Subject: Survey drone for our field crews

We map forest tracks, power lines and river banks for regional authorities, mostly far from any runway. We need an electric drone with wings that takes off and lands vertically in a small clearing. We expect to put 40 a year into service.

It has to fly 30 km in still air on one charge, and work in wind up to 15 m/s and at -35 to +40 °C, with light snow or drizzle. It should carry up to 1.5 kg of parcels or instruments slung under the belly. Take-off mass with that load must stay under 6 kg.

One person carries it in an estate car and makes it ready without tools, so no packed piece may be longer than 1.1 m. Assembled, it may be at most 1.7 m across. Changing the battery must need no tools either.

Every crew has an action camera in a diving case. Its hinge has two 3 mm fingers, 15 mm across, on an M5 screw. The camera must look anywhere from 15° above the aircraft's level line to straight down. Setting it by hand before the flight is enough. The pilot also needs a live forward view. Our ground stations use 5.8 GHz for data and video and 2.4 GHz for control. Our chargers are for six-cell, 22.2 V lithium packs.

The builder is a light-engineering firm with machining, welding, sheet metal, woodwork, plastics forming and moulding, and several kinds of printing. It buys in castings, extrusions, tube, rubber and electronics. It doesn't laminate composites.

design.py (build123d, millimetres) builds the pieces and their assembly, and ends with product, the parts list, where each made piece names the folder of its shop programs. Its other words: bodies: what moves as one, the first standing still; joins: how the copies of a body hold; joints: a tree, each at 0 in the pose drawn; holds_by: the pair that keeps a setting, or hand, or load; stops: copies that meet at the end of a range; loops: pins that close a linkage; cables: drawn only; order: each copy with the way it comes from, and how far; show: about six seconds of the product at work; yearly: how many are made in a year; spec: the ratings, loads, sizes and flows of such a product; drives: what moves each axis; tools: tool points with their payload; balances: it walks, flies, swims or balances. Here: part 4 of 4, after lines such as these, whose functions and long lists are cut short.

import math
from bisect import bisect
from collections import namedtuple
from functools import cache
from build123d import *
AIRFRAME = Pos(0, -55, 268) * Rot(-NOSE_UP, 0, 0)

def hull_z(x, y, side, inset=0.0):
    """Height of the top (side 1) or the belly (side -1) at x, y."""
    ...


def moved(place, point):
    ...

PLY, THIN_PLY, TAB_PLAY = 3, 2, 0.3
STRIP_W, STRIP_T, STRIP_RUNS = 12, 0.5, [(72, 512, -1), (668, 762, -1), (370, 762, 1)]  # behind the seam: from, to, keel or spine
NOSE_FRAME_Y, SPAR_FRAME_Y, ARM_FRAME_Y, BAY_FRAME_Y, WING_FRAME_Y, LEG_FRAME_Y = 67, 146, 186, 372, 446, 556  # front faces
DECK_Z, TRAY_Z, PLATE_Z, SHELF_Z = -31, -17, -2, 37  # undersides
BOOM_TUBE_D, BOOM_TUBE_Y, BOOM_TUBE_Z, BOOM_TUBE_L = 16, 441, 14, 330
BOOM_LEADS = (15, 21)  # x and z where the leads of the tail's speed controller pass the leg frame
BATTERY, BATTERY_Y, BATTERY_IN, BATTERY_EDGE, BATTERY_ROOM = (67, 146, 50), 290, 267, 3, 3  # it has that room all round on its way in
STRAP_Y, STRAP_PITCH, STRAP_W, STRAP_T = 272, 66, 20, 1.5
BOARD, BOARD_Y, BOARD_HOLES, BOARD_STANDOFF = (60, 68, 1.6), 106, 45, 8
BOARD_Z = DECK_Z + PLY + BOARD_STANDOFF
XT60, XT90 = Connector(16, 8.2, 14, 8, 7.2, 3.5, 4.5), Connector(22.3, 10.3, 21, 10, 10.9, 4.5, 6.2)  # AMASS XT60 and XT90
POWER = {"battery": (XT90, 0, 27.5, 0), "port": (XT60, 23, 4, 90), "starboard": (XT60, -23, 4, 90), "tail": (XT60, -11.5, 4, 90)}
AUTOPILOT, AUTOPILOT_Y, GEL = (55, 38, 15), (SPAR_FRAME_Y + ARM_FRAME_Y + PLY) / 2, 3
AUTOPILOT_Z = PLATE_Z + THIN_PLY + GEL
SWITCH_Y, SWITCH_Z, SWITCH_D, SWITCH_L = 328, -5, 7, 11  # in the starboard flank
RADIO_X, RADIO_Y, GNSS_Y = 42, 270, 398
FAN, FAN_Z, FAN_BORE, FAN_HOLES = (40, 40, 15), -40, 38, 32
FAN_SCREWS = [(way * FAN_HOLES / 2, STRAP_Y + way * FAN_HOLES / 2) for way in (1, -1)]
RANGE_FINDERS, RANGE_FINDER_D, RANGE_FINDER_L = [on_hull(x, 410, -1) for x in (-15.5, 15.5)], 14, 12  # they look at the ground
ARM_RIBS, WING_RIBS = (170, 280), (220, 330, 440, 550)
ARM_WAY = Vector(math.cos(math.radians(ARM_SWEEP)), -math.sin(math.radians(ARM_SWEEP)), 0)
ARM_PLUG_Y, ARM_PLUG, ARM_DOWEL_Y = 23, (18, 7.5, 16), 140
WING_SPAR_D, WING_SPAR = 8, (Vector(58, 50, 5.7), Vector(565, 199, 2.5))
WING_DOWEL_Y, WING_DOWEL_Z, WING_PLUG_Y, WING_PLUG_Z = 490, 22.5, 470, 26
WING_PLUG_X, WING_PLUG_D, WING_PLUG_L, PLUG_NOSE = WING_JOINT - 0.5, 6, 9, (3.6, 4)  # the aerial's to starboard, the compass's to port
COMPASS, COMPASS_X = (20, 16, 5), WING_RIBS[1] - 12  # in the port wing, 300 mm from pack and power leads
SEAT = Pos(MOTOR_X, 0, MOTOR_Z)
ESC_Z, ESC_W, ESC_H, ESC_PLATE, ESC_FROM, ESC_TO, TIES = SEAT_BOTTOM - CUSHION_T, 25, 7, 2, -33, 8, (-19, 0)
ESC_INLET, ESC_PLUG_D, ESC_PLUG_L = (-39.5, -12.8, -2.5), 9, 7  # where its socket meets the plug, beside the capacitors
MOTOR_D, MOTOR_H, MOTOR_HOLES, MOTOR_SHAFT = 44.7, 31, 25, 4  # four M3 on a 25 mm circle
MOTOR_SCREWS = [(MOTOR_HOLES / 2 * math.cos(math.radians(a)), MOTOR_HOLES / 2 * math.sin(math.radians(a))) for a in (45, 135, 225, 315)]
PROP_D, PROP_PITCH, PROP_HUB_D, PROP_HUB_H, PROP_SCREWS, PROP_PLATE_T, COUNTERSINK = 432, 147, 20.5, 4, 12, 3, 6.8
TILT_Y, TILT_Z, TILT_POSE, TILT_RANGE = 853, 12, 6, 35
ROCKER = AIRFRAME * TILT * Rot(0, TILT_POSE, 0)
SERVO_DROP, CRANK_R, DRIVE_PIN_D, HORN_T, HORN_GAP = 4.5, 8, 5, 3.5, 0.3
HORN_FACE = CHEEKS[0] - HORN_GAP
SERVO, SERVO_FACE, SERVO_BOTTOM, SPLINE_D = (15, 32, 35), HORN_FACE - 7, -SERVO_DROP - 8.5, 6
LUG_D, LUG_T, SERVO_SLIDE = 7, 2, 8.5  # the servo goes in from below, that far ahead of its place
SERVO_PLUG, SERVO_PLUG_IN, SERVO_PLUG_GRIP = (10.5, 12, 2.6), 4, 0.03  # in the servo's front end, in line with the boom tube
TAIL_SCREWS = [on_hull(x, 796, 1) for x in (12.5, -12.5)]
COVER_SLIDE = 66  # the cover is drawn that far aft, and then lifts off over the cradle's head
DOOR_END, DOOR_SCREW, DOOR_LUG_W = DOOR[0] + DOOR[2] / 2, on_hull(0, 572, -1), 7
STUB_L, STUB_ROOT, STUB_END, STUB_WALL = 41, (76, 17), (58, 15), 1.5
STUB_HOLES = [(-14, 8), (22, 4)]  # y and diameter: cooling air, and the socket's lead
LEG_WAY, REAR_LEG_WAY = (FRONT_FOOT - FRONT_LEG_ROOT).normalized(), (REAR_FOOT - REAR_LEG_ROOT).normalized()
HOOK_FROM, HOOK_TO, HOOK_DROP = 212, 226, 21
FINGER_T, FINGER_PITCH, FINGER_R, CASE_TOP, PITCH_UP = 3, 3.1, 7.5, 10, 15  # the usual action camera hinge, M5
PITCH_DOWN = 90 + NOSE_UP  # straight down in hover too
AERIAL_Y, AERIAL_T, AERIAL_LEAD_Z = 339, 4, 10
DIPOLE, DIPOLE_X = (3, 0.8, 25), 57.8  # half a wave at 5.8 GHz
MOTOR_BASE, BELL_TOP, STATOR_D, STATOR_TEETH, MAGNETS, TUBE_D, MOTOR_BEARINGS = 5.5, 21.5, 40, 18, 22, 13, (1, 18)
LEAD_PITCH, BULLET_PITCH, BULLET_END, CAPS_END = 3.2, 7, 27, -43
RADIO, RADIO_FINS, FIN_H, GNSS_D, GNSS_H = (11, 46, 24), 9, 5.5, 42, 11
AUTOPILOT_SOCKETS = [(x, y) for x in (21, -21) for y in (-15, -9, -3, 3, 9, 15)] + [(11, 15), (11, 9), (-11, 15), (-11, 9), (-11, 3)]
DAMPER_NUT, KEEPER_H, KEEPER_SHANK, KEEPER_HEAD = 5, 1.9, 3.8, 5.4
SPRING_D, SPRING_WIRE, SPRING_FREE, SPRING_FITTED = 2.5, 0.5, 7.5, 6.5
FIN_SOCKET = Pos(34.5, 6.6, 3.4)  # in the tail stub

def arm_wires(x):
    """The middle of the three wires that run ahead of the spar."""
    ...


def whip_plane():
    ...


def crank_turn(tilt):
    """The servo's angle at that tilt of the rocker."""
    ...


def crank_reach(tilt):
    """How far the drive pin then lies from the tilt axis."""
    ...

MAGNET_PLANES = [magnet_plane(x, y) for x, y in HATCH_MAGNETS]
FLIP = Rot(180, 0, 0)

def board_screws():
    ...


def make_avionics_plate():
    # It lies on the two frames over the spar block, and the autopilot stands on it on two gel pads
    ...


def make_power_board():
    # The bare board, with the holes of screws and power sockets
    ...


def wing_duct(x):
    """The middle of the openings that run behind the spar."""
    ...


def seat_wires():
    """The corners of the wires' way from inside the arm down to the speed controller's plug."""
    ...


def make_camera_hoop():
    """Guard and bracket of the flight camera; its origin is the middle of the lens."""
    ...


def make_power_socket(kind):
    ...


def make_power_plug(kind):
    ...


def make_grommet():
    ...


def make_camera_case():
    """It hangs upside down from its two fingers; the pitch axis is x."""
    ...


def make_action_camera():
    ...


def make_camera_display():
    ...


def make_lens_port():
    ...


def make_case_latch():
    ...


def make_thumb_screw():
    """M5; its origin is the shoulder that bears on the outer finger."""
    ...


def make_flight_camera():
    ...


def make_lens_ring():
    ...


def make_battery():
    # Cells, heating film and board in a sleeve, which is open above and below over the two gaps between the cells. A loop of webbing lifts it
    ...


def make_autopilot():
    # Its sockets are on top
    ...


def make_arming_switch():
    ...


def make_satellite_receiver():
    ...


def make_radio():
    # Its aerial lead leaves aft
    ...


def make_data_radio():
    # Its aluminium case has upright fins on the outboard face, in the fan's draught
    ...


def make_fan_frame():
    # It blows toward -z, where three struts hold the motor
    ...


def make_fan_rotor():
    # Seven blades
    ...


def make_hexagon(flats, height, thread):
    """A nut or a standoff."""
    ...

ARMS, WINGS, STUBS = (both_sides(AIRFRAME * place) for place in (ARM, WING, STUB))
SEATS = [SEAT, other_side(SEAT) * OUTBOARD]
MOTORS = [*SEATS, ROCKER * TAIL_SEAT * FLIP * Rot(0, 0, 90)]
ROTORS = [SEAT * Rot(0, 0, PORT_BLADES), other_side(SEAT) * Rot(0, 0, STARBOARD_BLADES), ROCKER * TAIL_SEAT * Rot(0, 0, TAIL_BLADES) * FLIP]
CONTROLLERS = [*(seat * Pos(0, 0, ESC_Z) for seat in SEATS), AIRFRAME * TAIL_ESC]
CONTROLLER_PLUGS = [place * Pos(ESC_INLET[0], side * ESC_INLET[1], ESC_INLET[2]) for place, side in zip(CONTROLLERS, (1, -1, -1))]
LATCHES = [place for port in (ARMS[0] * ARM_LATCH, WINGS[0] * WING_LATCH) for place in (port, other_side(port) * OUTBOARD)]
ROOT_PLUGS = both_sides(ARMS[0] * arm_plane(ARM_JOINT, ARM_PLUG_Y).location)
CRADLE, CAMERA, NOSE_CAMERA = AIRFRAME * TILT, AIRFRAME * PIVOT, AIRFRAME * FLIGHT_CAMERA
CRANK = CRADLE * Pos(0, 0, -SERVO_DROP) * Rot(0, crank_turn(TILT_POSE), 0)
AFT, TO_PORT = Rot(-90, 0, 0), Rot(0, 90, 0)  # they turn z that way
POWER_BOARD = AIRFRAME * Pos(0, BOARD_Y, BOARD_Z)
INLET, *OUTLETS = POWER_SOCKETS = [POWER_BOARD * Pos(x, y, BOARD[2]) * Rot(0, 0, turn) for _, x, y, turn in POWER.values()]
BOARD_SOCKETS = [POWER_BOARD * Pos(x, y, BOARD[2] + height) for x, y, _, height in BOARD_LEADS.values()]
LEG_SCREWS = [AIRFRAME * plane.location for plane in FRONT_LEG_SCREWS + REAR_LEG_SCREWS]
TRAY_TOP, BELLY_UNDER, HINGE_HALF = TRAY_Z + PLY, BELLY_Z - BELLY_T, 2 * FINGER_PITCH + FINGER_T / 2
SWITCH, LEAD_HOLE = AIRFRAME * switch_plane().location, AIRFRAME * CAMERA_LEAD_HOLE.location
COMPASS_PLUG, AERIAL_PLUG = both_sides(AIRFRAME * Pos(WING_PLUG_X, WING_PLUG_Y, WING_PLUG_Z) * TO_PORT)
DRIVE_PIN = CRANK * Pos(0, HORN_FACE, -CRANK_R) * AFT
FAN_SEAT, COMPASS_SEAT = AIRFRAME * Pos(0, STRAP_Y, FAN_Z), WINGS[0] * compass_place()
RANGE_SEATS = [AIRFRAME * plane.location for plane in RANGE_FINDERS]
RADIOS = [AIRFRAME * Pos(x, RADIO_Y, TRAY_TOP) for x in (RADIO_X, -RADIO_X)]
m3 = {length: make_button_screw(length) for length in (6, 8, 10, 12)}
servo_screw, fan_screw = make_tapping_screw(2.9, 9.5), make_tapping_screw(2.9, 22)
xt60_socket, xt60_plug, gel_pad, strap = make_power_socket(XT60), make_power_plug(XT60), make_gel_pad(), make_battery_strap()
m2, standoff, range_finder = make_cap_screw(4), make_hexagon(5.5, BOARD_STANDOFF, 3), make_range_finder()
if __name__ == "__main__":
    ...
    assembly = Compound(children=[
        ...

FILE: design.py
        CAMERA * Pos(HINGE_HALF, 0, 0) * TO_PORT * make_thumb_screw(),  # Thumb screw-1
        CAMERA * Pos(-HINGE_HALF - 4.7, 0, 0) * TO_PORT * Rot(0, 0, 90) * make_hexagon(8, 4.7, 5),  # Hinge nut-1
        CAMERA * make_camera_case(),  # Camera case-1
        CAMERA * make_action_camera(),  # Action camera-1
        CAMERA * make_camera_display(),  # Camera display-1
        CAMERA * make_lens_port(),  # Lens port-1
        CAMERA * make_case_latch(),  # Case latch-1
        NOSE_CAMERA * make_camera_hoop(),  # Camera hoop-1
        NOSE_CAMERA * make_flight_camera(),  # Flight camera-1
        NOSE_CAMERA * make_lens_ring(),  # Lens ring-1
        LEAD_HOLE * make_grommet(),  # Grommet-1
        *[place * m2 for place in (NOSE_CAMERA * Pos(8.6 * side, 7.5, 0) * Rot(0, 90 * side, 0) for side in (1, -1))],  # Flight camera screw

        *[AIRFRAME * Pos(x, y, DECK_Z + PLY) * standoff for x, y in board_screws()],  # Board standoff
        *[AIRFRAME * Pos(x, y, DECK_Z) * FLIP * m3[6] for x, y in board_screws()],  # Deck screw, thread lock
        POWER_BOARD * make_power_board(),  # Power board-1
        *[AIRFRAME * Pos(x, y, BOARD_Z + BOARD[2]) * m3[6] for x, y in board_screws()],  # Board screw, thread lock
        INLET * make_power_socket(XT90),  # Battery socket-1
        INLET * Pos(0, 0, XT90.height) * make_power_plug(XT90),  # Battery plug-1
        *[place * xt60_socket for place in OUTLETS],  # Power socket
        *[place * Pos(0, 0, XT60.height) * xt60_plug for place in OUTLETS],  # Power plug
        AIRFRAME * Pos(0, 0, PLATE_Z) * make_avionics_plate(),  # Avionics plate-1
        *[AIRFRAME * Pos(x, AUTOPILOT_Y, AUTOPILOT_Z - GEL) * gel_pad for x in (20, -20)],  # Gel pad
        AIRFRAME * Pos(0, AUTOPILOT_Y, AUTOPILOT_Z) * make_autopilot(),  # Autopilot-1
        SWITCH * make_arming_switch(),  # Arming switch-1
        AIRFRAME * Pos(0, GNSS_Y, SHELF_Z + THIN_PLY) * make_satellite_receiver(),  # Satellite receiver-1
        RADIOS[0] * make_data_radio(),  # Data radio-1
        RADIOS[1] * make_radio(),  # Control receiver-1
        *[place * range_finder for place in RANGE_SEATS],  # Range finder
        FAN_SEAT * make_fan_frame(),  # Fan frame-1
        FAN_SEAT * make_fan_rotor(),  # Fan rotor-1
        *[AIRFRAME * Pos(x, y, FAN_Z + FAN[2]) * fan_screw for x, y in FAN_SCREWS],  # Fan screw
        AIRFRAME * Pos(0, BATTERY_Y, TRAY_TOP) * make_battery(),  # Battery-1
        *[AIRFRAME * Pos(0, STRAP_Y + y / 2, TRAY_TOP) * strap for y in (-STRAP_PITCH, STRAP_PITCH)],  # Battery strap
    ])


# ================================================================ the harness
def xyz(vector):
    return [round(v, 3) for v in Vector(vector)]


def way(place, direction):
    return xyz((moved(place, direction) - place.position).normalized())


def on(place, *points):
    return [moved(place, point) for point in points]


def to_starboard(points):
    return [Vector(-p.X, p.Y, p.Z) for p in points]


def lead(diameter, colour, corners, ends_on="airframe"):
    """A lead that runs straight from corner to corner, and bends at each with a radius of up to five diameters."""
    legs = [b - a for a, b in zip(corners, corners[1:])]
    needs = [0, *(math.tan(math.radians(a.get_angle(b)) / 2) + 0.05 for a, b in zip(legs, legs[1:])), 0]
    points = [(corners[0], legs[0])]
    for k, corner in enumerate(corners[1:-1], 1):
        radius = min(5 * diameter, *(0.97 * legs[i].length / (needs[i] + needs[i + 1]) for i in (k - 1, k)))
        points += [(corner + leg.normalized() * (sign * radius * needs[k]), leg) for leg, sign in ((legs[k - 1], -1), (legs[k], 1))]
    points.append((corners[-1], legs[-1]))
    moving = len(points) - (ends_on != "airframe")
    return {"d": diameter, "finish": colour + " rubber",
            "through": [["airframe" if k < moving else ends_on, xyz(p), xyz(d.normalized())] for k, (p, d) in enumerate(points)]}


def ribbon(colours, corners, across=(1, 0, 0), diameter=1.1):
    """Leads that lie side by side, that way across where they start."""
    legs = [(b - a).normalized() for a, b in zip(corners, corners[1:])]
    side = Vector(across)
    shifts = [side]
    for before, after in zip(legs, legs[1:]):
        mitre = (before + after).normalized()
        shifts.append(side - before * (side.dot(mitre) / before.dot(mitre)))
        side = side - mitre * (2 * side.dot(mitre))
    places = [(k - (len(colours) - 1) / 2) * diameter for k in range(len(colours))]
    return [lead(diameter, colour, [corner + shift * place for corner, shift in zip(corners, [*shifts, side])]) for colour, place in zip(colours, places)]


def from_plug(name, pole, rise):
    kind = POWER[name][0]
    x, top = pole * kind.pitch / 2, kind.height + kind.grip
    return on(POWER_SOCKETS[[*POWER].index(name)], (x, 0, top), (x, 0, top + rise))


def from_autopilot(socket, rise=8):
    x, y = AUTOPILOT_SOCKETS[socket]
    return on(AIRFRAME * Pos(x, AUTOPILOT_Y + y, AUTOPILOT_Z + AUTOPILOT[2] + 1), (0, 0, 0), (0, 0, rise))


def from_board(socket, rise):
    return on(BOARD_SOCKETS[socket], (0, 0, 0), (0, 0, rise))


def half_turned(colours, diameter, pitch, start, end):
    """From the power board to the autopilot, core by core from pin 1. That pin lies to port on the board and to starboard on the autopilot."""
    places = [((len(colours) - 1) / 2 - k) * pitch for k in range(len(colours))]
    middle = (start[-1] + end[-1]) / 2
    return [lead(diameter, colour, [*(p + Vector(x, 0, 0) for p in start), middle + Vector(0, 0, 1.5 * x), *(p - Vector(x, 0, 0) for p in end[::-1])])
            for colour, x in zip(colours, places)]


def into_root(side, pole, reach):
    return on(ROOT_PLUGS[side < 0], (5 * pole, 0, -ARM_PLUG[2] - reach), (5 * pole, 0, -ARM_PLUG[2]))


def to_arm(side, pole):
    """Plus lies on the same contact of both root sockets, and of all three controllers' plugs: aft in the port arm, forward in the starboard arm."""
    rise, corner, reach = ARM_FEEDS[side, pole]
    return from_plug("port" if side > 0 else "starboard", pole, rise) + on(AIRFRAME, corner) + into_root(side, pole, reach)


def beside(pole):
    """The place of a lead in the bundle for a speed controller: poles 1 and -1 are the supply, pole 0 the signal."""
    return Vector(0, 1.55 * pole, 0.7 if pole else -1.9)


def into_controller(n, pole, rise):
    """The bundle comes from the controller's supply end and turns down into its plug."""
    _, y, z = beside(pole)
    return on(CONTROLLER_PLUGS[n], (z, y, ESC_PLUG_L + rise + z), (z, y, ESC_PLUG_L))


def along_arm(pole):
    start = on(ROOT_PLUGS[0], (5 * pole, 0, ARM_PLUG[2]), (5 * pole, 0, ARM_PLUG[2] + 14))
    ribs = on(ARMS[0], *(arm_wires(x + 1) + beside(pole) - Vector(0, 0.5, 0) for x in ARM_RIBS))
    inside, corner, plug = seat_wires()
    return start + ribs + on(SEAT, inside + beside(pole)) + into_controller(0, pole, corner.Z - plug.Z)


def down_the_bay(side, x, z):
    """Aft beside the battery and over the radio, then through the bay frame and the wing frame."""
    points = on(AIRFRAME, (x, 194, z + 12), (x, 228, z), (x, 345, z), (x - 3, BAY_FRAME_Y, z - 3), (x - 16, WING_FRAME_Y - 8, z - 3), (x - 16, WING_FRAME_Y + 12, z - 3))
    return points if side > 0 else to_starboard(points)


def down_the_boom(pole):
    (x, z), (_, out, up) = BOOM_LEADS, beside(pole)
    twist = (-19 - 1.5 * pole, 500, 17.5 - 1.5 * pole) if pole else (-21, 500, 11.5)
    return on(AIRFRAME, twist, (-x - out, LEG_FRAME_Y - 20, z + up)) + into_controller(2, pole, 11.5)


def to_fin(side):
    """Along the rear edge of the stub's window, and forward into the socket."""
    y = STUB_HOLES[1][0]
    points = on(AIRFRAME, (7, LEG_FRAME_Y - 10, 33), (7, LEG_FRAME_Y + 90, 29)) + on(STUBS[0], (9, y + 1, -3), (STUB_L - 3, y - 2, 4.4)) + on(STUBS[0] * FIN_SOCKET, (3, 4.5, 0))
    return points if side > 0 else to_starboard(points)


def to_radio(side):
    return on(AIRFRAME, (side * 44, 168, 28), (side * 45, 196, 6), (side * 44, 226, 0)) + on(RADIOS[side < 0], (side * 2, -RADIO[1] / 2, 14))


def behind_wing_socket(plug, sided):
    """A loop that lets the socket be drawn out of its stub, should it need changing."""
    return sided(on(AIRFRAME, (26, WING_PLUG_Y + 28, 8), (24, WING_PLUG_Y + 28, WING_PLUG_Z + 2), (25, WING_PLUG_Y, WING_PLUG_Z))) + on(plug, (0, 0, -WING_PLUG_L))


def into_wing(plug, sided, ribs):
    return on(plug, (0, 0, WING_PLUG_L), (0, 0, WING_PLUG_L + 8)) + sided(on(WINGS[0], (119, 113, 3.6), *(wing_duct(x + 1) for x in WING_RIBS[:ribs])))


def out_of_nose_camera(x):
    return on(NOSE_CAMERA, (x, 13.5, 3), (x, 26, 3)) + on(LEAD_HOLE, (x, 0, 9), (x, 0, -9))


BULLETS = [(k, (BULLET_END, k * BULLET_PITCH, -ESC_H / 2), (MOTOR_D / 2 + 1, k * LEAD_PITCH, 3.4)) for k in (-1, 0, 1)]
POLES = ((1, "red"), (-1, "black"))

PAIR, TRIO, SERIAL = ("red", "black"), ("white", "red", "black"), ("red", "yellow", "green", "black")
BATTERY_FRONT = BATTERY_Y - BATTERY[1] / 2
GH_PITCH, VH_PITCH = 1.25, 3.96  # JST GH and VH
# By side and pole: the rise from the board's plug, a corner, and the run into the root socket. The starboard pair crosses
ARM_FEEDS = {(1, 1): (13, (27, 133, 16.6), 15), (1, -1): (13, (31, 125, 16.6), 15), (-1, 1): (16, (-27, 141, 13), 18), (-1, -1): (19, (-35, 137, 20), 15)}

# Rails, all from the six-cell pack through its XT90-S, which is the one hard disconnect and precharges the capacitors as it goes in:
#   22.2 V, 45 A in hover with full payload and 77 A for seconds: 10 AWG battery leads to the power board, over its shunt to three XT60 sockets
#   22.2 V, 25 A peak each: a pair through each arm and down the boom to the plug of a 40 A speed controller, then three phase leads to its motor
#   5 V, 2 A, of which 1.6 A are used: power board to autopilot on two pairs of 1 A contacts, beside the current and voltage signals.
#       The autopilot feeds satellite receiver, data radio and range finders (a serial pair each), compass (CAN pair), control receiver, switch,
#       and the fan, which a pulse output runs whenever the pack or the radio is over 30 C
#   6.5 V, 3 A: power board to the autopilot's servo rail by a 10 A plug, and on to the empty fin sockets and the tilt servo, which draws 1 A
#       in fast cruise, limits itself to 3 A, and reports its angle on a fourth core
#   12 V, 0.3 A: power board to flight camera, whose video goes to the data radio; the action camera has its own cell
# The autopilot's outputs reach each speed controller by a signal lead. The arming switch and the radio's kill command block them.
# The pack warms itself from its own cells and reports their voltage and temperature to the autopilot, which doesn't arm on a cold pack.
# The plugs at the arms' and the wings' joints mate as these slide home; the autopilot doesn't arm without the compass.
cables = [
    *(lead(5.5, colour, from_plug("battery", pole, 24) + on(AIRFRAME, (pole * XT90.pitch / 2, BATTERY_FRONT, 31))) for pole, colour in POLES),
    *ribbon(("yellow", "green", "black"), from_autopilot(12, 5) + on(AIRFRAME, (AUTOPILOT_SOCKETS[12][0], BATTERY_FRONT, 24))),
    *(lead(3, colour, to_arm(side, pole)) for side in (1, -1) for pole, colour in POLES),
    *(lead(1.6, "white", from_autopilot(socket, 12) + on(AIRFRAME, (side * 37, 131, 31)) + into_root(side, 0, 8)) for socket, side in ((0, 1), (6, -1))),
    *(lead(3 if pole else 1.6, "black", sided(along_arm(pole))) for sided in (list, to_starboard) for pole in (1, -1, 0)),
    *(lead(2.8, "black", on(CONTROLLERS[n], bullet) + on(SEATS[n], (38, k * 6.5, ESC_Z - ESC_H / 2), (38, k * 4, motor[2]), motor))
      for n in (0, 1) for k, bullet, motor in BULLETS),
    *(lead(3, colour, from_plug("tail", pole, 21 - 2 * pole) + on(AIRFRAME, (-33, 146, 21 - 2 * pole)) + down_the_bay(-1, 37.5, 17.5 - 1.8 * pole)[1:] + down_the_boom(pole))
      for pole, colour in POLES),
    lead(1.6, "white", from_autopilot(11, 8) + down_the_bay(-1, 40.5, 13.5) + down_the_boom(0)),
    *(lead(2.8, "black", on(CONTROLLERS[2], bullet, Vector(bullet) + Vector(15, 0, 0)) + on(AIRFRAME, (-k * 3.2, 720, -2.8), (-k * 3.2, 802, -3))
           + on(MOTORS[2], (38, *motor[1:]), motor), "tail rocker") for k, bullet, motor in BULLETS),
    *ribbon((*TRIO, "yellow"), on(CRADLE, (0, SERVO_FACE - SERVO[1] + SERVO_PLUG_IN - SERVO_PLUG[1], BOOM_TUBE_Z - TILT_Z))
            + on(AIRFRAME, (0, 420, BOOM_TUBE_Z)) + (from_autopilot(5, 6) + down_the_bay(1, 38, 14)[:4])[::-1]),
    *(lead(2.4, "red", from_autopilot(socket, 13) + down_the_bay(side, 42, 20) + to_fin(side)) for socket, side in ((4, 1), (10, -1))),
    *ribbon(SERIAL, from_autopilot(3, 19) + on(AIRFRAME, (39, 192, 36), (39, 232, 24), (39, 346, 24), (36, 356, 41), (0, 360, 44.5), (0, GNSS_Y - GNSS_D / 2, 44.5))),
    *ribbon(SERIAL, from_autopilot(13, 10) + down_the_bay(1, 39.5, 17) + behind_wing_socket(COMPASS_PLUG, list), diameter=0.9),
    *ribbon(SERIAL, into_wing(COMPASS_PLUG, list, 1) + on(COMPASS_SEAT, (-COMPASS[0], 0, COMPASS[2] / 2), (-COMPASS[0] / 2, 0, COMPASS[2] / 2)),
            way(COMPASS_PLUG, (-1, 0, 0)), 0.9),
    *(core for seat, socket, x, corner in zip(RANGE_SEATS, (16, 15), (39.5, 37.5), ((-30, 396, 18), (-25, 392, 22)))
      for core in ribbon(SERIAL, from_autopilot(socket, 18) + down_the_bay(-1, x, 24)[:4] + on(AIRFRAME, corner)
                         + on(seat, (0, 0, -RANGE_FINDER_L - 15), (0, 0, -RANGE_FINDER_L)), diameter=0.9)),
    *ribbon(TRIO, from_autopilot(14, 13) + on(AIRFRAME, (-39, 191, 28), (-50, 208, 0), (-50, 208, -23), (-12, 228, FAN_Z + 4)) + on(FAN_SEAT, (-12, -FAN[1] / 2, 4))),
    *ribbon(SERIAL, from_autopilot(2, 9) + to_radio(1)), *ribbon(TRIO, from_autopilot(8, 9) + to_radio(-1)),
    *ribbon(TRIO, from_autopilot(9, 19) + on(AIRFRAME, (-44, 190, 32), (-46, 215, 13.5), (-46, 296, 13.5), (-38.5, 312, 8)) + on(SWITCH, (0, 0, -SWITCH_L - 5.5), (0, 0, -SWITCH_L))),
    *half_turned(("red", "red", "yellow", "white", "black", "black"), 1.1, GH_PITCH, from_board(0, 44), from_autopilot(7, 15)),
    *half_turned(PAIR, 1.8, VH_PITCH, from_board(1, 40), from_autopilot(1, 17)),
    lead(1.6, "black", out_of_nose_camera(0.9) + on(AIRFRAME, (26, SPAR_FRAME_Y + 6, -40), (28, 125, -39), (36, 100, -30), (35, 92, -2)) + from_board(2, 10)[::-1]),
    lead(1.6, "black", out_of_nose_camera(-0.9) + on(AIRFRAME, (24, 196, -39), (42, 206, -33), (50, 208, -22), (50, 208, TRAY_TOP + 8)) + on(RADIOS[0], (0, -RADIO[1] / 2, 8))),
    lead(1.8, "black", on(RADIOS[0], (0, RADIO[1] / 2 + 4, RADIO[2] - 6), (0, 55, RADIO[2] - 6))
         + on(AIRFRAME, (45, AERIAL_Y, AERIAL_LEAD_Z), (DIPOLE_X - DIPOLE[0] / 2, AERIAL_Y, AERIAL_LEAD_Z))),
    lead(1.2, "black", on(RADIOS[1], (0, RADIO[1] / 2 + 4, RADIO[2] - 6), (0, 72, RADIO[2] - 6))
         + to_starboard(on(AIRFRAME, (36, BAY_FRAME_Y, 3), (29, WING_FRAME_Y + 2, 9))) + behind_wing_socket(AERIAL_PLUG, to_starboard)),
    lead(1.2, "black", into_wing(AERIAL_PLUG, to_starboard, 2) + on(WINGS[1] * whip_plane().location, (16, 0, -3.2), (1.4, 0, -2.4))),
]


# ================================================================ the product
def copies(name, *numbers):
    return [f"{name}-{n}" for n in numbers or (1,)]


def first(name, count):
    return copies(name, *range(1, count + 1))


def made(folder, material, finish, *threads):
    return {"folder": folder, "material": material, "finish": finish, **({"threads": [*threads]} if threads else {})}


def bought(name, material, finish, grams, *threads, **more):
    return {"bought": name, "material": material, "finish": finish, "grams": grams, **({"threads": [*threads]} if threads else {}), **more}


def tapped(diameter, start, end, male=False):
    return {"male": male, "d": diameter, "pitch": {2: 0.4, 3: 0.5, 5: 0.8}[diameter], "from": xyz(start), "to": xyz(end)}


def put(names, direction, travel=60, **more):
    return {"put": [names + "-1"] if isinstance(names, str) else names, "from": direction, "travel": travel, **more}


def motor_parts(n):
    return [f"Motor {part}-{n}" for part in ("base", "stator", "bearing", "bell", "shaft")] + [f"Motor bearing-{n + 3}"]


def rotor_parts(n):
    propeller = ["Left-hand propeller-1", "Right-hand propeller-1", "Right-hand propeller-2"][n - 1]
    return [propeller, f"Propeller plate-{n}", *copies("Propeller screw, thread lock", 2 * n - 1, 2 * n), f"Motor bell-{n}", f"Motor shaft-{n}"]


def folder_name(name):
    return name.lower().replace(" ", "_").replace("-", "_")


UP, DOWN, BACK, AHEAD = (way(AIRFRAME, d) for d in ((0, 0, 1), (0, 0, -1), (0, 1, 0), (0, -1, 0)))
SIDES = (("Port", 1, 1), ("Starboard", 2, -1))  # name, copy, sign of x
HALVES = ["Port fuselage half-1", "Starboard fuselage half-1"]
IN_WING = {"Port": "Compass", "Starboard": "Aerial"}
RIB_NAMES = ("First", "Second", "Third", "Fourth")
STRIPS = ("Front keel strip", "Rear keel strip", "Spine strip")
WHITE = "white paint"
MOTOR = "brushless outrunner motor 4012, 400 KV, 22.2 V, 25 A, 550 W, shaft 4"
CONTROLLER = "brushless speed controller 40 A, 6 cells, sensorless"
SERVO_NAME = "brushless mini servo 35 x 15, steel gears, potentiometer with feedback lead, O-ring seals, 6.5 V 3 A, 630 deg/s, 0.6 N m lasting, 1.4 N m peak"
TILT_BEARING = "flanged ball bearing F684ZZ, 4 x 9 x 4, extended inner ring"
ACTION_CAMERA = "action camera 12 MP with its own cell, in diving case"
FLIGHT_CAMERA_NAME = "flight camera 14 x 14, 12 V, 1 W, M12 lens"
DAMPER = "silicone buffer mount 13 x 20 M3, two tapped holes"
LATCH = f"miniature sprung over-centre draw latch 22 x 11 with keeper and safety clip, springs {SPRING_FREE} long when free, stainless, 120 N"
FAN_NAME = "axial fan 40 x 40 x 15, 5 V 1.2 W, 15 m3/h, 60 Pa, with pulse input, for -40 C"
TIE = "cable tie 2.5 x 160, nylon, 80 N"

pieces = {
    **{name: made(folder_name(name), "ABS", WHITE) for name in (
        "Port fuselage half", "Starboard fuselage half", "Left-hand arm skin", "Right-hand arm skin",
        *(f"{side} {face} wing skin" for side, *_ in SIDES for face in ("upper", "lower")))},
    **{name: made(folder_name(name), "PA12", WHITE) for name in (
        "Tail cover", "Boom door", "Rear leg", "Aerial blade", "Camera hoop", "Belly saddle",
        *(f"{side} {part}" for side, *_ in SIDES for part in ("arm stub", "arm root", "motor seat", "wing stub", "wing root", "tail stub", "leg")))},
    **{name: made(folder_name(name), "PA12", "white plastic") for name in ("Hatch sill", "Tail cradle", "Front leg socket", "Rear leg socket", "Belly anchor", "Fan duct")},
    **{name: made(folder_name(name), "PA12", "black paint") for name in ("Hatch", "Camera mount")},
    **{name: made(folder_name(name), "plywood", "plywood") for name in (
        "Nose frame", "Spar frame", "Arm frame", "Bay frame", "Wing frame", "Leg frame", "Deck", "Battery tray", "Receiver shelf", "Avionics plate",
        "Inner arm rib", "Outer arm rib", *(f"{rank} wing rib" for rank in RIB_NAMES))},
    **{name: made(folder_name(name), "aluminium 6061-T6", "aluminium") for name in ("Spar block", "Joiner sleeve", "Wing joiner", "Bearing housing", "Rocker", "Propeller plate")},
    "Belly plate": made("belly_plate", "aluminium 5052-H32", "dark grey paint"),
    "Drive block": made("drive_block", "acetal (POM)", "black plastic"),
    "Power board": made("power_board", "FR4", "green"),

    "Motor base": bought(MOTOR, "aluminium 7075", "aluminium", 20, *(tapped(3, (x, y, 0), (x, y, MOTOR_BASE)) for x, y in MOTOR_SCREWS)),
    "Motor stator": bought(MOTOR, "copper on silicon steel", "copper", 72),
    "Motor bearing": bought(MOTOR, "bearing steel", "steel", 1),
    "Motor bell": bought(MOTOR, "steel and neodymium magnets", "black paint", 30),
    "Motor shaft": bought(MOTOR, "aluminium and steel", "aluminium", 14, *(tapped(3, (x / 2, 0, MOTOR_H), (x / 2, 0, MOTOR_H - 6)) for x in (PROP_SCREWS, -PROP_SCREWS))),
    "Left-hand propeller": bought("carbon propeller 17 x 5.8, clockwise", "carbon fibre", "#1c1c1e plastic", 27),
    "Right-hand propeller": bought("carbon propeller 17 x 5.8, anticlockwise", "carbon fibre", "#1c1c1e plastic", 27),
    "Speed controller": bought(CONTROLLER, "FR4 in heat-shrink sleeve", "black plastic", 21),
    "Heat plate": bought(CONTROLLER, "aluminium", "aluminium", 5),
    "Controller socket": bought(CONTROLLER, "PA66 and brass", "black plastic", 1.5),
    "Controller plug": bought("round three-pole plug 9 mm, 30 A, keyed", "PA66 and brass", "black plastic", 1.5),
    "Heat sink": bought("cross-cut heat sink 36 x 20 x 18, with thermal tape", "aluminium", "aluminium", 11.5),
    "Controller cushion": bought("adhesive EPDM foam pad 34 x 25 x 6", "foam", "black rubber", 0.7),
    "White cable tie": bought(TIE, "pa66", "white plastic", 0.3, flexible=True),
    "Black cable tie": bought(TIE, "pa66", "black plastic", 0.3, flexible=True),
    "Boom cable tie": bought(TIE, "pa66", "black plastic", 0.3, flexible=True),
    "Tilt servo": bought(SERVO_NAME, "aluminium", "dark grey paint", 41),
    "Servo output": bought(SERVO_NAME, "steel", "steel", 2),
    "Servo plug": bought("servo lead plug, 4 poles, 3 A, keyed", "PA66 and brass", "black plastic", 0.5),
    "Servo horn": bought("servo arm, 25 teeth, tapped M3 at 8", "aluminium 7075", "aluminium", 1.5, tapped(3, (0, HORN_FACE, -CRANK_R), (0, HORN_FACE - HORN_T, -CRANK_R))),
    "Drive pin, thread lock": bought("shoulder pin 5 x 4 with M3 thread and hexagon socket", "stainless steel", "stainless steel", 0.7, tapped(3, (0, 0, 0), (0, 0, -HORN_T), True)),
    "Tilt bearing outer ring": bought(TILT_BEARING, "bearing steel", "steel", 0.7),
    "Tilt bearing inner ring": bought(TILT_BEARING, "bearing steel", "steel", 0.5),
    "Tilt pin": bought("dowel pin ISO 2338, 4 h8 x 36", "steel", "steel", 3.5),  # it slides through both inner rings
    "Arm spar": bought("roll-wrapped carbon tube 11.9 x 10 x 427, ground", "carbon fibre", "black plastic", 21),
    "Wing spar": bought("roll-wrapped carbon tube 8 x 6 x 414", "carbon fibre", "black plastic", 14),
    "Tip spar": bought("roll-wrapped carbon tube 5.9 x 4 x 156, ground", "carbon fibre", "black plastic", 3.6),
    "Boom tube": bought("roll-wrapped carbon tube 16 x 14 x 330", "carbon fibre", "black plastic", 23.5),
    "Leg rod": bought("pultruded carbon rod 6 x 215", "carbon fibre", "black plastic", 9.3),
    "Rear leg rod": bought("pultruded carbon rod 5 x 155", "carbon fibre", "black plastic", 4.7),
    **{name: bought(f"ABS strip {STRIP_W} x {STRIP_T}, {last - start} long", "ABS", "white plastic", round((last - start) * STRIP_W * STRIP_T / 950, 1), flexible=True)
       for name, (start, last, _) in zip(STRIPS, STRIP_RUNS)},
    "Latch": bought(LATCH, "stainless steel", "stainless steel", 0.7),
    "Latch lever": bought(LATCH, "stainless steel", "stainless steel", 0.9),
    "Latch bail": bought(LATCH, "stainless steel", "stainless steel", 0.3),
    "Latch spring": bought(LATCH, "stainless steel", "stainless steel", 0.1),
    "Latch clip": bought(LATCH, "stainless steel", "stainless steel", 0.05),
    "Latch keeper": bought(LATCH, "stainless steel", "stainless steel", 0.2),
    "Root plug": bought("three-pole plug 18 x 7.5, 30 A, keyed", "PA66 and brass", "yellow plastic", 3.5),
    "Root socket": bought("three-pole panel socket 18 x 7.5 with flange, 30 A, keyed", "PA66 and brass", "yellow plastic", 3.5),
    "Battery socket": bought("XT90 socket, upright, 90 A", "PA66 and brass", "yellow plastic", 7),
    "Battery plug": bought("XT90-S anti-spark plug, 90 A", "PA66 and brass", "yellow plastic", 8),
    "Power socket": bought("XT60 socket, upright, 60 A", "PA66 and brass", "yellow plastic", 3.5),
    "Power plug": bought("XT60 plug, 60 A", "PA66 and brass", "yellow plastic", 3.5),
    "Aerial plug": bought("blind-mate coaxial plug, body 6", "brass", "brass", 1.8),
    "Aerial socket": bought("blind-mate coaxial socket with flange, body 6", "brass", "brass", 1.8),
    "Compass plug": bought("round four-pole plug 6 mm, 1 A, keyed", "PA66 and brass", "black plastic", 0.6),
    "Compass socket": bought("round four-pole socket 6 mm with flange, 1 A, keyed", "PA66 and brass", "black plastic", 0.6),
    "Grommet": bought("rubber grommet for a 6 mm hole, 6 x 4, 1.5 mm panel", "rubber", "black rubber", 0.23),
    "Fin socket": bought("servo lead socket, 3 poles, 3 A", "PA66 and brass", "red plastic", 0.6),
    "Battery": bought("self-warming lithium-ion battery pack 22.2 V 10 Ah 120 A, 6S2P 21700 cells for -40 C, with air gaps, thermistor and protection board for charging",
                      "cells in heat-shrink sleeve", "#27406e plastic", 950),
    "Battery strap": bought("hook-and-loop strap 20 x 300", "fabric", "black fabric", 4, flexible=True),
    "Autopilot": bought("autopilot 5 V 2 W with gyros, accelerometers and barometer", "ABS", "dark grey plastic", 38),
    "Gel pad": bought("adhesive damping pad 30 x 10 x 3", "foam", "grey rubber", 0.6),
    "Arming switch": bought("arming push switch with LED, 5 V 20 mA, body 7", "PA66", "red plastic", 2),
    "Satellite receiver": bought("GNSS receiver, 5 V 0.3 W", "ABS", "black plastic", 22),
    "Compass": bought("three-axis magnetometer module, CAN, 5 V 0.1 W", "ABS", "black plastic", 2.5),
    "Range finder": bought("laser range finder 0.05 to 8 m, 5 V 0.4 W, body 14", "ABS", "black plastic", 3.5),
    "Fan frame": bought(FAN_NAME, "PBT", "black plastic", 12),
    "Fan rotor": bought(FAN_NAME, "PBT", "dark grey plastic", 8),
    "Data radio": bought("telemetry and video radio 5.8 GHz, 5 V 3 W, in a finned aluminium case", "aluminium", "aluminium", 28),
    "Control receiver": bought("control receiver 2.4 GHz, 5 V 0.5 W", "ABS", "black plastic", 14),
    "Dipole aerial": bought("printed dipole aerial 5.8 GHz, 25 x 3 x 0.8", "FR4 and copper", "green plastic", 0.2),
    "Whip aerial": bought("whip aerial 2.4 GHz", "ABS", "light grey plastic", 1.5),
    "Flight camera": bought(FLIGHT_CAMERA_NAME, "ABS", "black plastic", 5, *(tapped(2, (x, 7.5, 0), (x / 2, 7.5, 0)) for x in (7, -7))),
    "Lens ring": bought(FLIGHT_CAMERA_NAME, "aluminium", "aluminium", 0.8),
    "Camera case": bought(ACTION_CAMERA, "PC", "clear", 40),
    "Action camera": bought(ACTION_CAMERA, "ABS", "#6f7174 paint", 84),
    "Camera display": bought(ACTION_CAMERA, "glass", "#20282b plastic", 1),
    "Lens port": bought(ACTION_CAMERA, "PC and glass", "black plastic", 14),
    "Case latch": bought(ACTION_CAMERA, "PC", "black plastic", 4),
    "Thumb screw": bought("thumb screw M5 x 21 with long knob", "stainless steel", "black plastic", 9, tapped(5, (0, 0, -8), (0, 0, -21), True)),
    "Damper": bought(DAMPER, "silicone", "light grey rubber", 1.8),
    "Damper plate": bought(DAMPER, "aluminium", "black paint", 0.6, tapped(3, (0, 0, 0), (0, 0, -DAMPER_NUT - 0.5))),
    "Hatch gasket": bought("adhesive EPDM foam tape 4 x 3.5, half-open cells, 3 kPa at 30%", "foam", "dark grey rubber", 1.5),
    "Board standoff": bought("brass hexagon spacer M3 x 8, tapped through", "brass", "brass", 1.3, tapped(3, (0, 0, 0), (0, 0, BOARD_STANDOFF))),
    **{name: {"bought": size} for size, names in {
        "ISO7380 M3x6": ["Board screw, thread lock", "Deck screw, thread lock", "Upper damper screw, thread lock"],
        "ISO7380 M3x8": ["Block screw", "Tail motor screw, thread lock", "Leg screw, nylon patch", "Lower damper screw, thread lock"],
        "ISO7380 M3x10": ["Motor screw, thread lock"], "ISO7089 M3": ["Motor washer", "Block washer"], "ISO7380 M3x12": ["Belly screw, nylon patch"],
        "ISO10642 M3x12": ["Propeller screw, thread lock"], "ISO4026 M3x6": ["Set screw, thread lock"],
        "ISO4762 M2x4": ["Flight camera screw"],
        "TAPPING 2.2x6.5": ["Cover screw"], "TAPPING 2.2x9.5": ["Latch screw"], "TAPPING 2.9x9.5": ["Servo screw"], "TAPPING 2.9x22": ["Fan screw"],
        "ISO4032 M5": ["Hinge nut"], "INSERT M3x4": ["Leg insert", "Belly insert"],
        "ISO2338 4x24": ["Arm dowel"], "ISO2338 4x20": ["Wing dowel"],
        "ISO2338 3x14": ["Seat pin"], "MAGNET 6x3": ["Hatch magnet"]}.items() for name in names},
}

# Epoxy, except that gasket, cushions, gel pads, heat sink, satellite receiver, compass and radios stick by adhesive tape,
# and the switch, the range finders and the sockets at the joints are bedded in silicone
# Each arm and wing is closed in its two moulds, over a bead of glue along both edges; its taper lets each rib lie at one station only
glued = [HALVES, ["Deck-1", "Nose frame-1"], ["Deck-1", "Spar frame-1"], ["Battery tray-1", "Bay frame-1"],
         ["Receiver shelf-1", "Bay frame-1"], ["Receiver shelf-1", "Wing frame-1"],
         ["Boom tube-1", "Tail cradle-1"], ["Bearing housing-1", "Tail cradle-1"], ["Front leg socket-1", "Battery tray-1"], ["Front leg socket-1", "Bay frame-1"],
         ["Rear leg socket-1", "Leg frame-1"], ["Rear leg rod-1", "Rear leg-1"], ["Belly anchor-1", "Arm frame-1"], ["Hatch sill-1", "Hatch gasket-1"],
         ["Aerial blade-1", HALVES[0]], ["Dipole aerial-1", "Aerial blade-1"], ["Camera hoop-1", HALVES[0]], ["Hinge nut-1", "Camera mount-1"],
         ["Arming switch-1", HALVES[1]], ["Whip aerial-1", "Starboard upper wing skin-1"], ["Satellite receiver-1", "Receiver shelf-1"],
         ["Data radio-1", "Battery tray-1"], ["Control receiver-1", "Battery tray-1"], ["Heat sink-1", "Heat plate-3"],
         ["Range finder-1", HALVES[1]], ["Range finder-2", HALVES[0]], ["Compass-1", "Port lower wing skin-1"],
         *([piece, frame] for piece in ("Spar block-1", "Avionics plate-1") for frame in ("Spar frame-1", "Arm frame-1")),
         *([f"Hatch magnet-{n}", "Hatch sill-1" if n < 5 else "Hatch-1"] for n in range(1, 9)),
         *([f"Gel pad-{n}", piece] for n in (1, 2) for piece in ("Avionics plate-1", "Autopilot-1")),
         *([half, f"{piece}-1"] for half in HALVES for piece in ("Nose frame", "Spar frame", "Arm frame", "Bay frame", "Wing frame", "Leg frame", "Battery tray",
                                                                 "Hatch sill", "Tail cradle", "Front leg socket", "Rear leg socket", "Belly anchor", "Fan duct", *STRIPS))]
for side, n, _ in SIDES:
    arm_skins, wing_skins = [f"{hand}-hand arm skin-{n}" for hand in ("Left", "Right")], [f"{side} {face} wing skin-1" for face in ("upper", "lower")]
    arm_root, wing_root, seat = (f"{side} {part}-1" for part in ("arm root", "wing root", "motor seat"))
    glued += [arm_skins, wing_skins, *([piece, other] for piece in (arm_root, f"Inner arm rib-{n}", f"Outer arm rib-{n}") for other in arm_skins),
              *([piece, other] for piece in (wing_root, *(f"{rank} wing rib-{n}" for rank in RIB_NAMES)) for other in wing_skins),
              [f"Arm spar-{n}", arm_root], [f"Arm spar-{n}", seat], [f"Wing spar-{n}", wing_root], [f"Tip spar-{n}", f"Wing spar-{n}"],
              *([f"{side} {part} stub-1", HALVES[n - 1]] for part in ("arm", "wing", "tail")), [f"{side} wing stub-1", "Joiner sleeve-1"],
              [f"Arm dowel-{n}", arm_root], [f"Root plug-{n}", arm_root], [f"Seat pin-{n}", seat], [f"Controller cushion-{n}", seat],
              [f"Wing dowel-{n}", wing_root], [f"Leg rod-{n}", f"{side} leg-1"], [f"Fin socket-{n}", f"{side} tail stub-1"],
              [f"Root socket-{n}", f"{side} arm stub-1"], [f"{IN_WING[side]} plug-1", wing_root], [f"{IN_WING[side]} socket-1", f"{side} wing stub-1"]]

joins = [*([*pair, "glue"] for pair in glued),
         # Four pairs pull 30 N; the gasket pushes back with 10 N, and suction lifts the hatch with 4 N at full speed.
         *([f"Hatch magnet-{n}", f"Hatch magnet-{n + 4}", "magnet"] for n in range(1, 5)),
         # The knurled inserts are melted in with a hot tip
         *([f"Leg insert-{n}", "Front leg socket-1" if n < 5 else "Rear leg socket-1", "press"] for n in range(1, 9)),
         *([insert, "Belly anchor-1", "press"] for insert in first("Belly insert", 4)),
         *([ring, "Bearing housing-1", "press"] for ring in first("Tilt bearing outer ring", 2)),
         # The horn is pushed on to a spline and trapped between servo and rocker; each plug holds by its sprung contacts
         ["Servo output-1", "Servo horn-1", "press"], ["Servo plug-1", "Tilt servo-1", "press"],
         *([f"{name} plug-{n}", f"{name} socket-{n}", "press"] for name, count in (("Battery", 1), ("Power", 3), ("Root", 2), ("Controller", 3), ("Aerial", 1), ("Compass", 1))
           for n in range(1, count + 1)),
         *([socket, "Power board-1", "solder"] for socket in ("Battery socket-1", *first("Power socket", 3))),
         *([f"Controller socket-{n}", f"Speed controller-{n}", "solder"] for n in (1, 2, 3)),
         *([tie, piece, "tie"] for name, n, holder in (("White", 1, "Port motor seat-1"), ("Black", 2, "Starboard motor seat-1"), ("Boom", 3, "Boom tube-1"))
           for tie in first(f"{name} cable tie", 2) for piece in (f"Speed controller-{n}", holder)),
         *([strap, piece, "tie"] for strap in first("Battery strap", 2) for piece in ("Battery-1", "Battery tray-1"))]


def propeller_steps(n):
    propeller, plate, *screws = rotor_parts(n)[:4]
    return [put(names, way(ROTORS[n - 1], (0, 0, 1)), 30) for names in ([propeller], [plate], screws)]


def controller_parts(n):
    return [f"{part}-{n}" for part in ("Speed controller", "Heat plate", "Controller socket")]


def arm_steps(side, n, sign):
    # The spar is bought plain, and drilled for the seat pin through the seat once that is bonded
    out, up = way(ARMS[n - 1], (sign * ARM_WAY.X, ARM_WAY.Y, 0)), way(ARMS[n - 1], (0, 0, 1))
    inward, down = [-v for v in out], [-v for v in up]
    upper, lower = [f"{hand}-hand arm skin-{n}" for hand in ("Left", "Right")][::sign]
    return [{"group": f"{side} arm", "steps": [
        {"put": [f"Arm spar-{n}"]}, put(f"{side} arm root", inward, 110), put([f"Arm dowel-{n}", f"Root plug-{n}"], inward, 30),
        put([f"Inner arm rib-{n}"], out, 280), put([f"Outer arm rib-{n}"], out, 170), put(f"{side} motor seat", out, 70), put([f"Seat pin-{n}"], up, 25),
        put([lower], down, 30), put([upper], up, 30),
        put(motor_parts(n), [0, 0, 1]), *(put(copies(name, *range(4 * n - 3, 4 * n + 1)), [0, 0, -1], 30) for name in ("Motor washer", "Motor screw, thread lock")),
        put([f"Controller cushion-{n}", f"Controller plug-{n}"], [0, 0, -1], 30), put(controller_parts(n), [0, 0, -1], 30),
        {"put": first(f"{('White', 'Black')[n - 1]} cable tie", 2), "in_place": "tied"}]},
        put([f"Root socket-{n}"], out, 25), put([f"@{side} arm"], out, 90)]


def wing_steps(side, n, sign):
    span = WING_SPAR[1] - WING_SPAR[0]
    out, up = way(WINGS[n - 1], (sign * span.X, span.Y, span.Z)), way(WINGS[n - 1], (0, 0, 1))
    return [{"group": f"{side} wing", "steps": [
        {"put": [f"Wing spar-{n}"]}, put([f"Tip spar-{n}"], out, 60), put(f"{side} wing root", [-v for v in out], 90),
        put([f"Wing dowel-{n}", f"{IN_WING[side]} plug-1"], [-sign, 0, 0], 30),
        *(put([f"{rank} wing rib-{n}"], out, 600 - x) for rank, x in zip(RIB_NAMES, WING_RIBS)),
        put(f"{side} lower wing skin", [-v for v in up], 30), *[put("Compass", up, 20)] * (sign > 0), put(f"{side} upper wing skin", up, 30),
        *[put("Whip aerial", way(WINGS[1] * whip_plane().location, (0, 0, 1)), 20)] * (sign < 0)]},
        put(f"{IN_WING[side]} socket", [sign, 0, 0], 15), put([f"@{side} wing"], [sign, 0, 0], 90)]


def normal(place):
    return way(place, (0, 0, 1))


def moves(*steps, frame=AIRFRAME):
    """Straight moves, given in that frame."""
    return [xyz(moved(frame, step) - frame.position) for step in steps]


order = [
    # The frames are bonded up in a jig, and the leads that pass through them are laid before the skins close
    {"put": ["Arm frame-1"]}, put("Spar block", AHEAD), put(first("Block washer", 4), BACK, 20), put(first("Block screw", 4), BACK, 20),
    put("Spar frame", AHEAD, 20), put(copies("Block washer", 5, 6, 7, 8), AHEAD, 20), put(copies("Block screw", 5, 6, 7, 8), AHEAD, 20), put("Avionics plate", UP, 20),
    {"group": "deck", "steps": [{"put": ["Deck-1"]}, put(first("Board standoff", 4), UP, 20), put(first("Deck screw, thread lock", 4), DOWN, 20)]},
    put(["@deck"], AHEAD, 20), put("Nose frame", AHEAD, 20),
    put("Belly anchor", BACK, 20), put(first("Belly insert", 4), DOWN, 15), put("Battery tray", BACK, 20), put("Bay frame", BACK, 20),
    put("Front leg socket", DOWN, 20), put("Fan duct", DOWN, 20), put("Receiver shelf", BACK, 20), put("Wing frame", BACK, 20),
    put("Boom tube", BACK, 20), put("Leg frame", BACK, 240), put("Rear leg socket", DOWN, 20),
    *(put([f"Leg insert-{n}"], normal(place), 15) for n, place in enumerate(LEG_SCREWS, 1)),
    {"group": "bearings", "steps": [{"put": ["Bearing housing-1"]},
                                    *(put([f"Tilt bearing {ring} ring-{n}" for ring in ("outer", "inner")], side, 15) for n, side in ((1, AHEAD), (2, BACK)))]},
    put("Tail cradle", BACK, 30), put(["@bearings"], BACK, 35), put(copies(STRIPS[0]) + copies(STRIPS[1]), DOWN, 20), put(STRIPS[2], UP, 20),
    put([HALVES[0]], [1, 0, 0], 80),
    {"group": "sill", "steps": [{"put": ["Hatch sill-1"]}, *(put([f"Hatch magnet-{n}"], normal(AIRFRAME * plane.location), 10) for n, plane in enumerate(MAGNET_PLANES, 1))]},
    {"put": ["@sill"], "path": [[-20, 0, 0], [-110, 0, 15]]}, put([HALVES[1]], [-1, 0, 0], 80),
    put("Joiner sleeve", [1, 0, 0], 120),
    *(step for side, n, sign in SIDES for step in (
        put(f"{side} wing stub", [sign, 0, 0], 40), put(f"{side} arm stub", [sign, 0, 0], 30),
        put(f"{side} tail stub", way(STUBS[n - 1], (sign, 0, 0)), 30), put([f"Fin socket-{n}"], way(STUBS[n - 1], (sign, 0, 0)), 25))),
    {"group": "aerial", "steps": [{"put": ["Aerial blade-1"]}, put("Dipole aerial", [-1, 0, 0], 15)]}, put(["@aerial"], [1, 0, 0], 20),
    put("Camera hoop", DOWN, 30), put("Arming switch", normal(SWITCH), 20), *(put([f"Range finder-{n}"], normal(seat), 20) for n, seat in enumerate(RANGE_SEATS, 1)), put("Grommet", normal(LEAD_HOLE), 10),
    # The tail hinge, under its cover, and its speed controller, behind its door.
    {"group": "rocker", "steps": [{"put": ["Rocker-1"]}, put(motor_parts(3), normal(MOTORS[2])),
                                  put(first("Tail motor screw, thread lock", 4), way(MOTORS[2], (0, 0, -1)), 30)]},
    put(["@rocker"], way(ROCKER, (0, 0, -1)), 40), put("Tilt pin", BACK, 45), put("Set screw, thread lock", normal(ROCKER), 15),
    {"group": "servo", "steps": [{"put": ["Tilt servo-1", "Servo output-1"]}, put("Servo horn", BACK, 15), put("Drive pin, thread lock", BACK, 15),
                                 put("Drive block", BACK, 15), put("Servo plug", AHEAD, 15)]},
    {"put": ["@servo"], "path": moves((0, -SERVO_SLIDE, 0), (0, 0, -45))}, put(first("Servo screw", 3), [1, 0, 0], 40),
    {"put": ["Tail cover-1"], "path": moves((0, COVER_SLIDE, 0), (0, 0, 45))},
    {"group": "tail controller", "steps": [{"put": controller_parts(3)}, put("Heat sink", DOWN, 15), put(["Controller plug-3"], UP, 15)]},
    {"put": ["@tail controller"], "path": moves((0, 11, 0), (0, 0, -45))}, {"put": first("Boom cable tie", 2), "in_place": "tied"},
    {"put": ["Boom door-1"], "turn": {"at": xyz(moved(AIRFRAME, (0, DOOR_END, hull_z(0, DOOR_END, -1) + 0.5))), "axis": [1, 0, 0], "angle": 3},
     "path": moves((0, -4, -0.5), (0, 0, -25))},
    *(put([f"Cover screw-{n}"], normal(AIRFRAME * plane.location), 15) for n, plane in enumerate((*TAIL_SCREWS, DOOR_SCREW), 1)),
    # The electrics go in through the hatch.
    {"group": "board", "steps": [{"put": ["Power board-1"]}, put(["Battery socket-1", *first("Power socket", 3)], UP, 20)]},
    put(["@board"], UP, 90), put(first("Board screw, thread lock", 4), UP, 90), put(first("Power plug", 3), UP, 60),
    put(first("Gel pad", 2), UP, 70), put("Autopilot", UP, 70), put(["Fan frame-1", "Fan rotor-1"], UP, 110), put(first("Fan screw", 2), UP, 110),
    {"put": ["Satellite receiver-1"], "path": moves((0, 0, 3.5), (0, -48, 0), (0, -40, -3), (0, 0, 50))},
    *({"put": [radio], "path": moves((0, 0, 3), (-sign * 25, 0, 0), (0, 0, 100))} for radio, sign in (("Data radio-1", 1), ("Control receiver-1", -1))),
    # Legs and cameras. A gauge sets how far each rod stands out of its leg while the epoxy cures.
    *(step for side, n, sign in SIDES for step in (
        {"group": f"{side} leg", "steps": [{"put": [f"{side} leg-1"]}, put([f"Leg rod-{n}"], way(AIRFRAME, (-sign * LEG_WAY.X, -LEG_WAY.Y, -LEG_WAY.Z)), 200)]},
        put([f"@{side} leg"], way(AIRFRAME, (sign * LEG_WAY.X, LEG_WAY.Y, LEG_WAY.Z)), 55))),
    {"group": "rear leg", "steps": [{"put": ["Rear leg-1"]}, put("Rear leg rod", way(AIRFRAME, -REAR_LEG_WAY), 145)]},
    put(["@rear leg"], way(AIRFRAME, REAR_LEG_WAY), 45), *(put([f"Leg screw, nylon patch-{n}"], normal(place), 15) for n, place in enumerate(LEG_SCREWS, 1)),
    {"group": "belly", "steps": [{"put": ["Belly plate-1"]}, *(put([f"Damper-{n}", *copies("Damper plate", n, n + 4)], DOWN, 20) for n in range(1, 5)),
                                 put(first("Upper damper screw, thread lock", 4), UP, 15), put("Belly saddle", UP, 15)]},
    put(["@belly"], DOWN, 30), put(first("Belly screw, nylon patch", 4), DOWN, 40), put("Camera mount", DOWN, 30), put(first("Lower damper screw, thread lock", 4), DOWN, 30),
    put("Hinge nut", [-1, 0, 0], 20), put(["Camera case-1", "Action camera-1", "Camera display-1", "Lens port-1", "Case latch-1"], DOWN, 30), put("Thumb screw", [1, 0, 0], 40),
    put(["Flight camera-1", "Lens ring-1"], AHEAD, 30), *(put([f"Flight camera screw-{n}"], [sign, 0, 0], 15) for _, n, sign in SIDES),
    # Arms and wings slide home. Each latch is screwed on once, and from then on worked by its lever
    *(step for side in SIDES for step in arm_steps(*side)), put("Wing joiner", [1, 0, 0], 200), *(step for side in SIDES for step in wing_steps(*side)),
    *(step for n, place in enumerate(LATCHES, 1) for step in (
        put([*(f"{part}-{n}" for part in ("Latch", "Latch lever", "Latch bail", "Latch clip")), *copies("Latch spring", 2 * n - 1, 2 * n)], normal(place), 15),
        put([f"Latch keeper-{n}"], way(place, (1, 0, 12)), 15), *(put([f"Latch screw-{k}"], normal(place), 15) for k in (3 * n - 2, 3 * n - 1, 3 * n)))),
    # Battery, propellers and hatch. The straps stay in the tray's slots, and lie open while the pack is changed.
    {"put": ["Battery-1"], "path": moves((0, BATTERY_IN - BATTERY_Y, 0), (0, 0, 100))}, {"put": first("Battery strap", 2), "in_place": "threaded"},
    put("Battery plug", UP, 60),
    *(step for n in (1, 2, 3) for step in propeller_steps(n)), put("Hatch gasket", UP, 30),
    {"group": "hatch", "steps": [{"put": ["Hatch-1"]}, *(put([f"Hatch magnet-{n}"], way(AIRFRAME * plane.location, (0, 0, -1)), 10) for n, plane in enumerate(MAGNET_PLANES, 5))]},
    {"put": ["@hatch"], "turn": {"at": xyz(moved(AIRFRAME, (0, 11, 7))), "axis": [1, 0, 0], "angle": 5},
     "path": moves((0, 5.3, -1.3), (0, 0, 60))},
]

ROTOR_JOINTS = ("port rotor", "starboard rotor", "tail rotor")
TOP_SPEED = 6500 * 6

product = {
    "name": "Winged tricopter, a VTOL survey drone",
    "yearly": 40,
    "balances": True,
    "pieces": pieces,
    "bodies": {
        "airframe": [],
        "port rotor": rotor_parts(1),
        "starboard rotor": rotor_parts(2),
        "tail rocker": ["Rocker-1", "Tilt pin-1", "Set screw, thread lock-1",
                        *first("Tilt bearing inner ring", 2), *first("Tail motor screw, thread lock", 4), "Motor base-3", "Motor stator-3", *copies("Motor bearing", 3, 6)],
        "servo crank": ["Servo output-1", "Servo horn-1", "Drive pin, thread lock-1"],
        "drive block": ["Drive block-1"],
        "tail rotor": rotor_parts(3),
        "camera": ["Camera case-1", "Action camera-1", "Camera display-1", "Lens port-1", "Case latch-1"]},
    "joins": joins,

    "joints": [
        *({"name": name, "type": "hinge", "on": "airframe", "moves": name, "at": xyz(seat.position), "axis": [0, 0, 1]} for name, seat in zip(ROTOR_JOINTS, SEATS)),
        # This is the range in flight. While either range finder reads under 0.5 m the autopilot keeps to 15 degrees, at which the blades clear the
        # ground by 30 mm. It starts the tail rotor only on such a reading, and only once the servo reports that it stands within that angle
        {"name": "tail tilt", "type": "hinge", "on": "airframe", "moves": "tail rocker", "at": xyz(CRADLE.position), "axis": BACK,
         "range": [-TILT_RANGE - TILT_POSE, TILT_RANGE - TILT_POSE]},
        {"name": "servo crank", "type": "hinge", "on": "airframe", "moves": "servo crank", "at": xyz(CRANK.position), "axis": BACK,
         "range": [round(crank_turn(tilt) - crank_turn(TILT_POSE), 2) for tilt in (-TILT_RANGE, TILT_RANGE)]},
        {"name": "drive block", "type": "slide", "on": "tail rocker", "moves": "drive block", "at": xyz(DRIVE_PIN.position), "axis": normal(ROCKER),
         "range": [round(crank_reach(TILT_POSE) - crank_reach(tilt), 2) for tilt in (0, TILT_RANGE)]},
        {"name": "tail rotor", "type": "hinge", "on": "tail rocker", "moves": "tail rotor", "at": xyz(MOTORS[2].position), "axis": way(MOTORS[2], (0, 0, -1))},
        {"name": "camera pitch", "type": "hinge", "on": "airframe", "moves": "camera", "at": xyz(CAMERA.position), "axis": [1, 0, 0],
         "range": [-PITCH_UP, PITCH_DOWN], "holds_by": ["Camera mount-1", "Camera case-1"]}],
    "loops": [{"between": ["servo crank", "drive block"], "at": xyz(DRIVE_PIN.position), "axis": BACK}],
    "stops": [{"joint": "camera pitch", "at": at, "between": ["Camera case-1", "Camera mount-1"]} for at in (-PITCH_UP, PITCH_DOWN)],
    "drives": [
        *({"joint": name, "by": [f"Motor stator-{n}", f"Motor bell-{n}"], "rated": 0.4, "peak": 0.6, "speed": TOP_SPEED} for n, name in enumerate(ROTOR_JOINTS, 1)),
        {"joint": "tail tilt", "by": ["Tilt servo-1", "Servo output-1"], "rated": 0.85, "peak": 2, "speed": 400}],
    "tools": [{"on": "Belly plate-1", "at": xyz(moved(AIRFRAME, (0, HOOK_FROM, BELLY_UNDER - HOOK_DROP))), "payload_kg": 1.5}],
    "cables": cables,
    "order": order,
    "show": [
        {"move": {"camera pitch": 80}, "seconds": 1},
        {"move": {"port rotor": -720, "starboard rotor": 720, "tail rotor": 720}, "seconds": 1.2},
        {"move": {"port rotor": -1800, "starboard rotor": 1800, "tail rotor": 1800, "tail tilt": -15 - TILT_POSE}, "seconds": 1.2, "steady": True},
        {"move": {"port rotor": -3240, "starboard rotor": 3240, "tail rotor": 3240, "tail tilt": 15 - TILT_POSE}, "seconds": 1.6, "steady": True},
        {"move": {"port rotor": -3960, "starboard rotor": 3960, "tail rotor": 3960, "tail tilt": 0, "camera pitch": 0}, "seconds": 1.2}],
    "spec": {"grams": 3270, "volts": 22.2, "celsius": [-35, 40]},
}
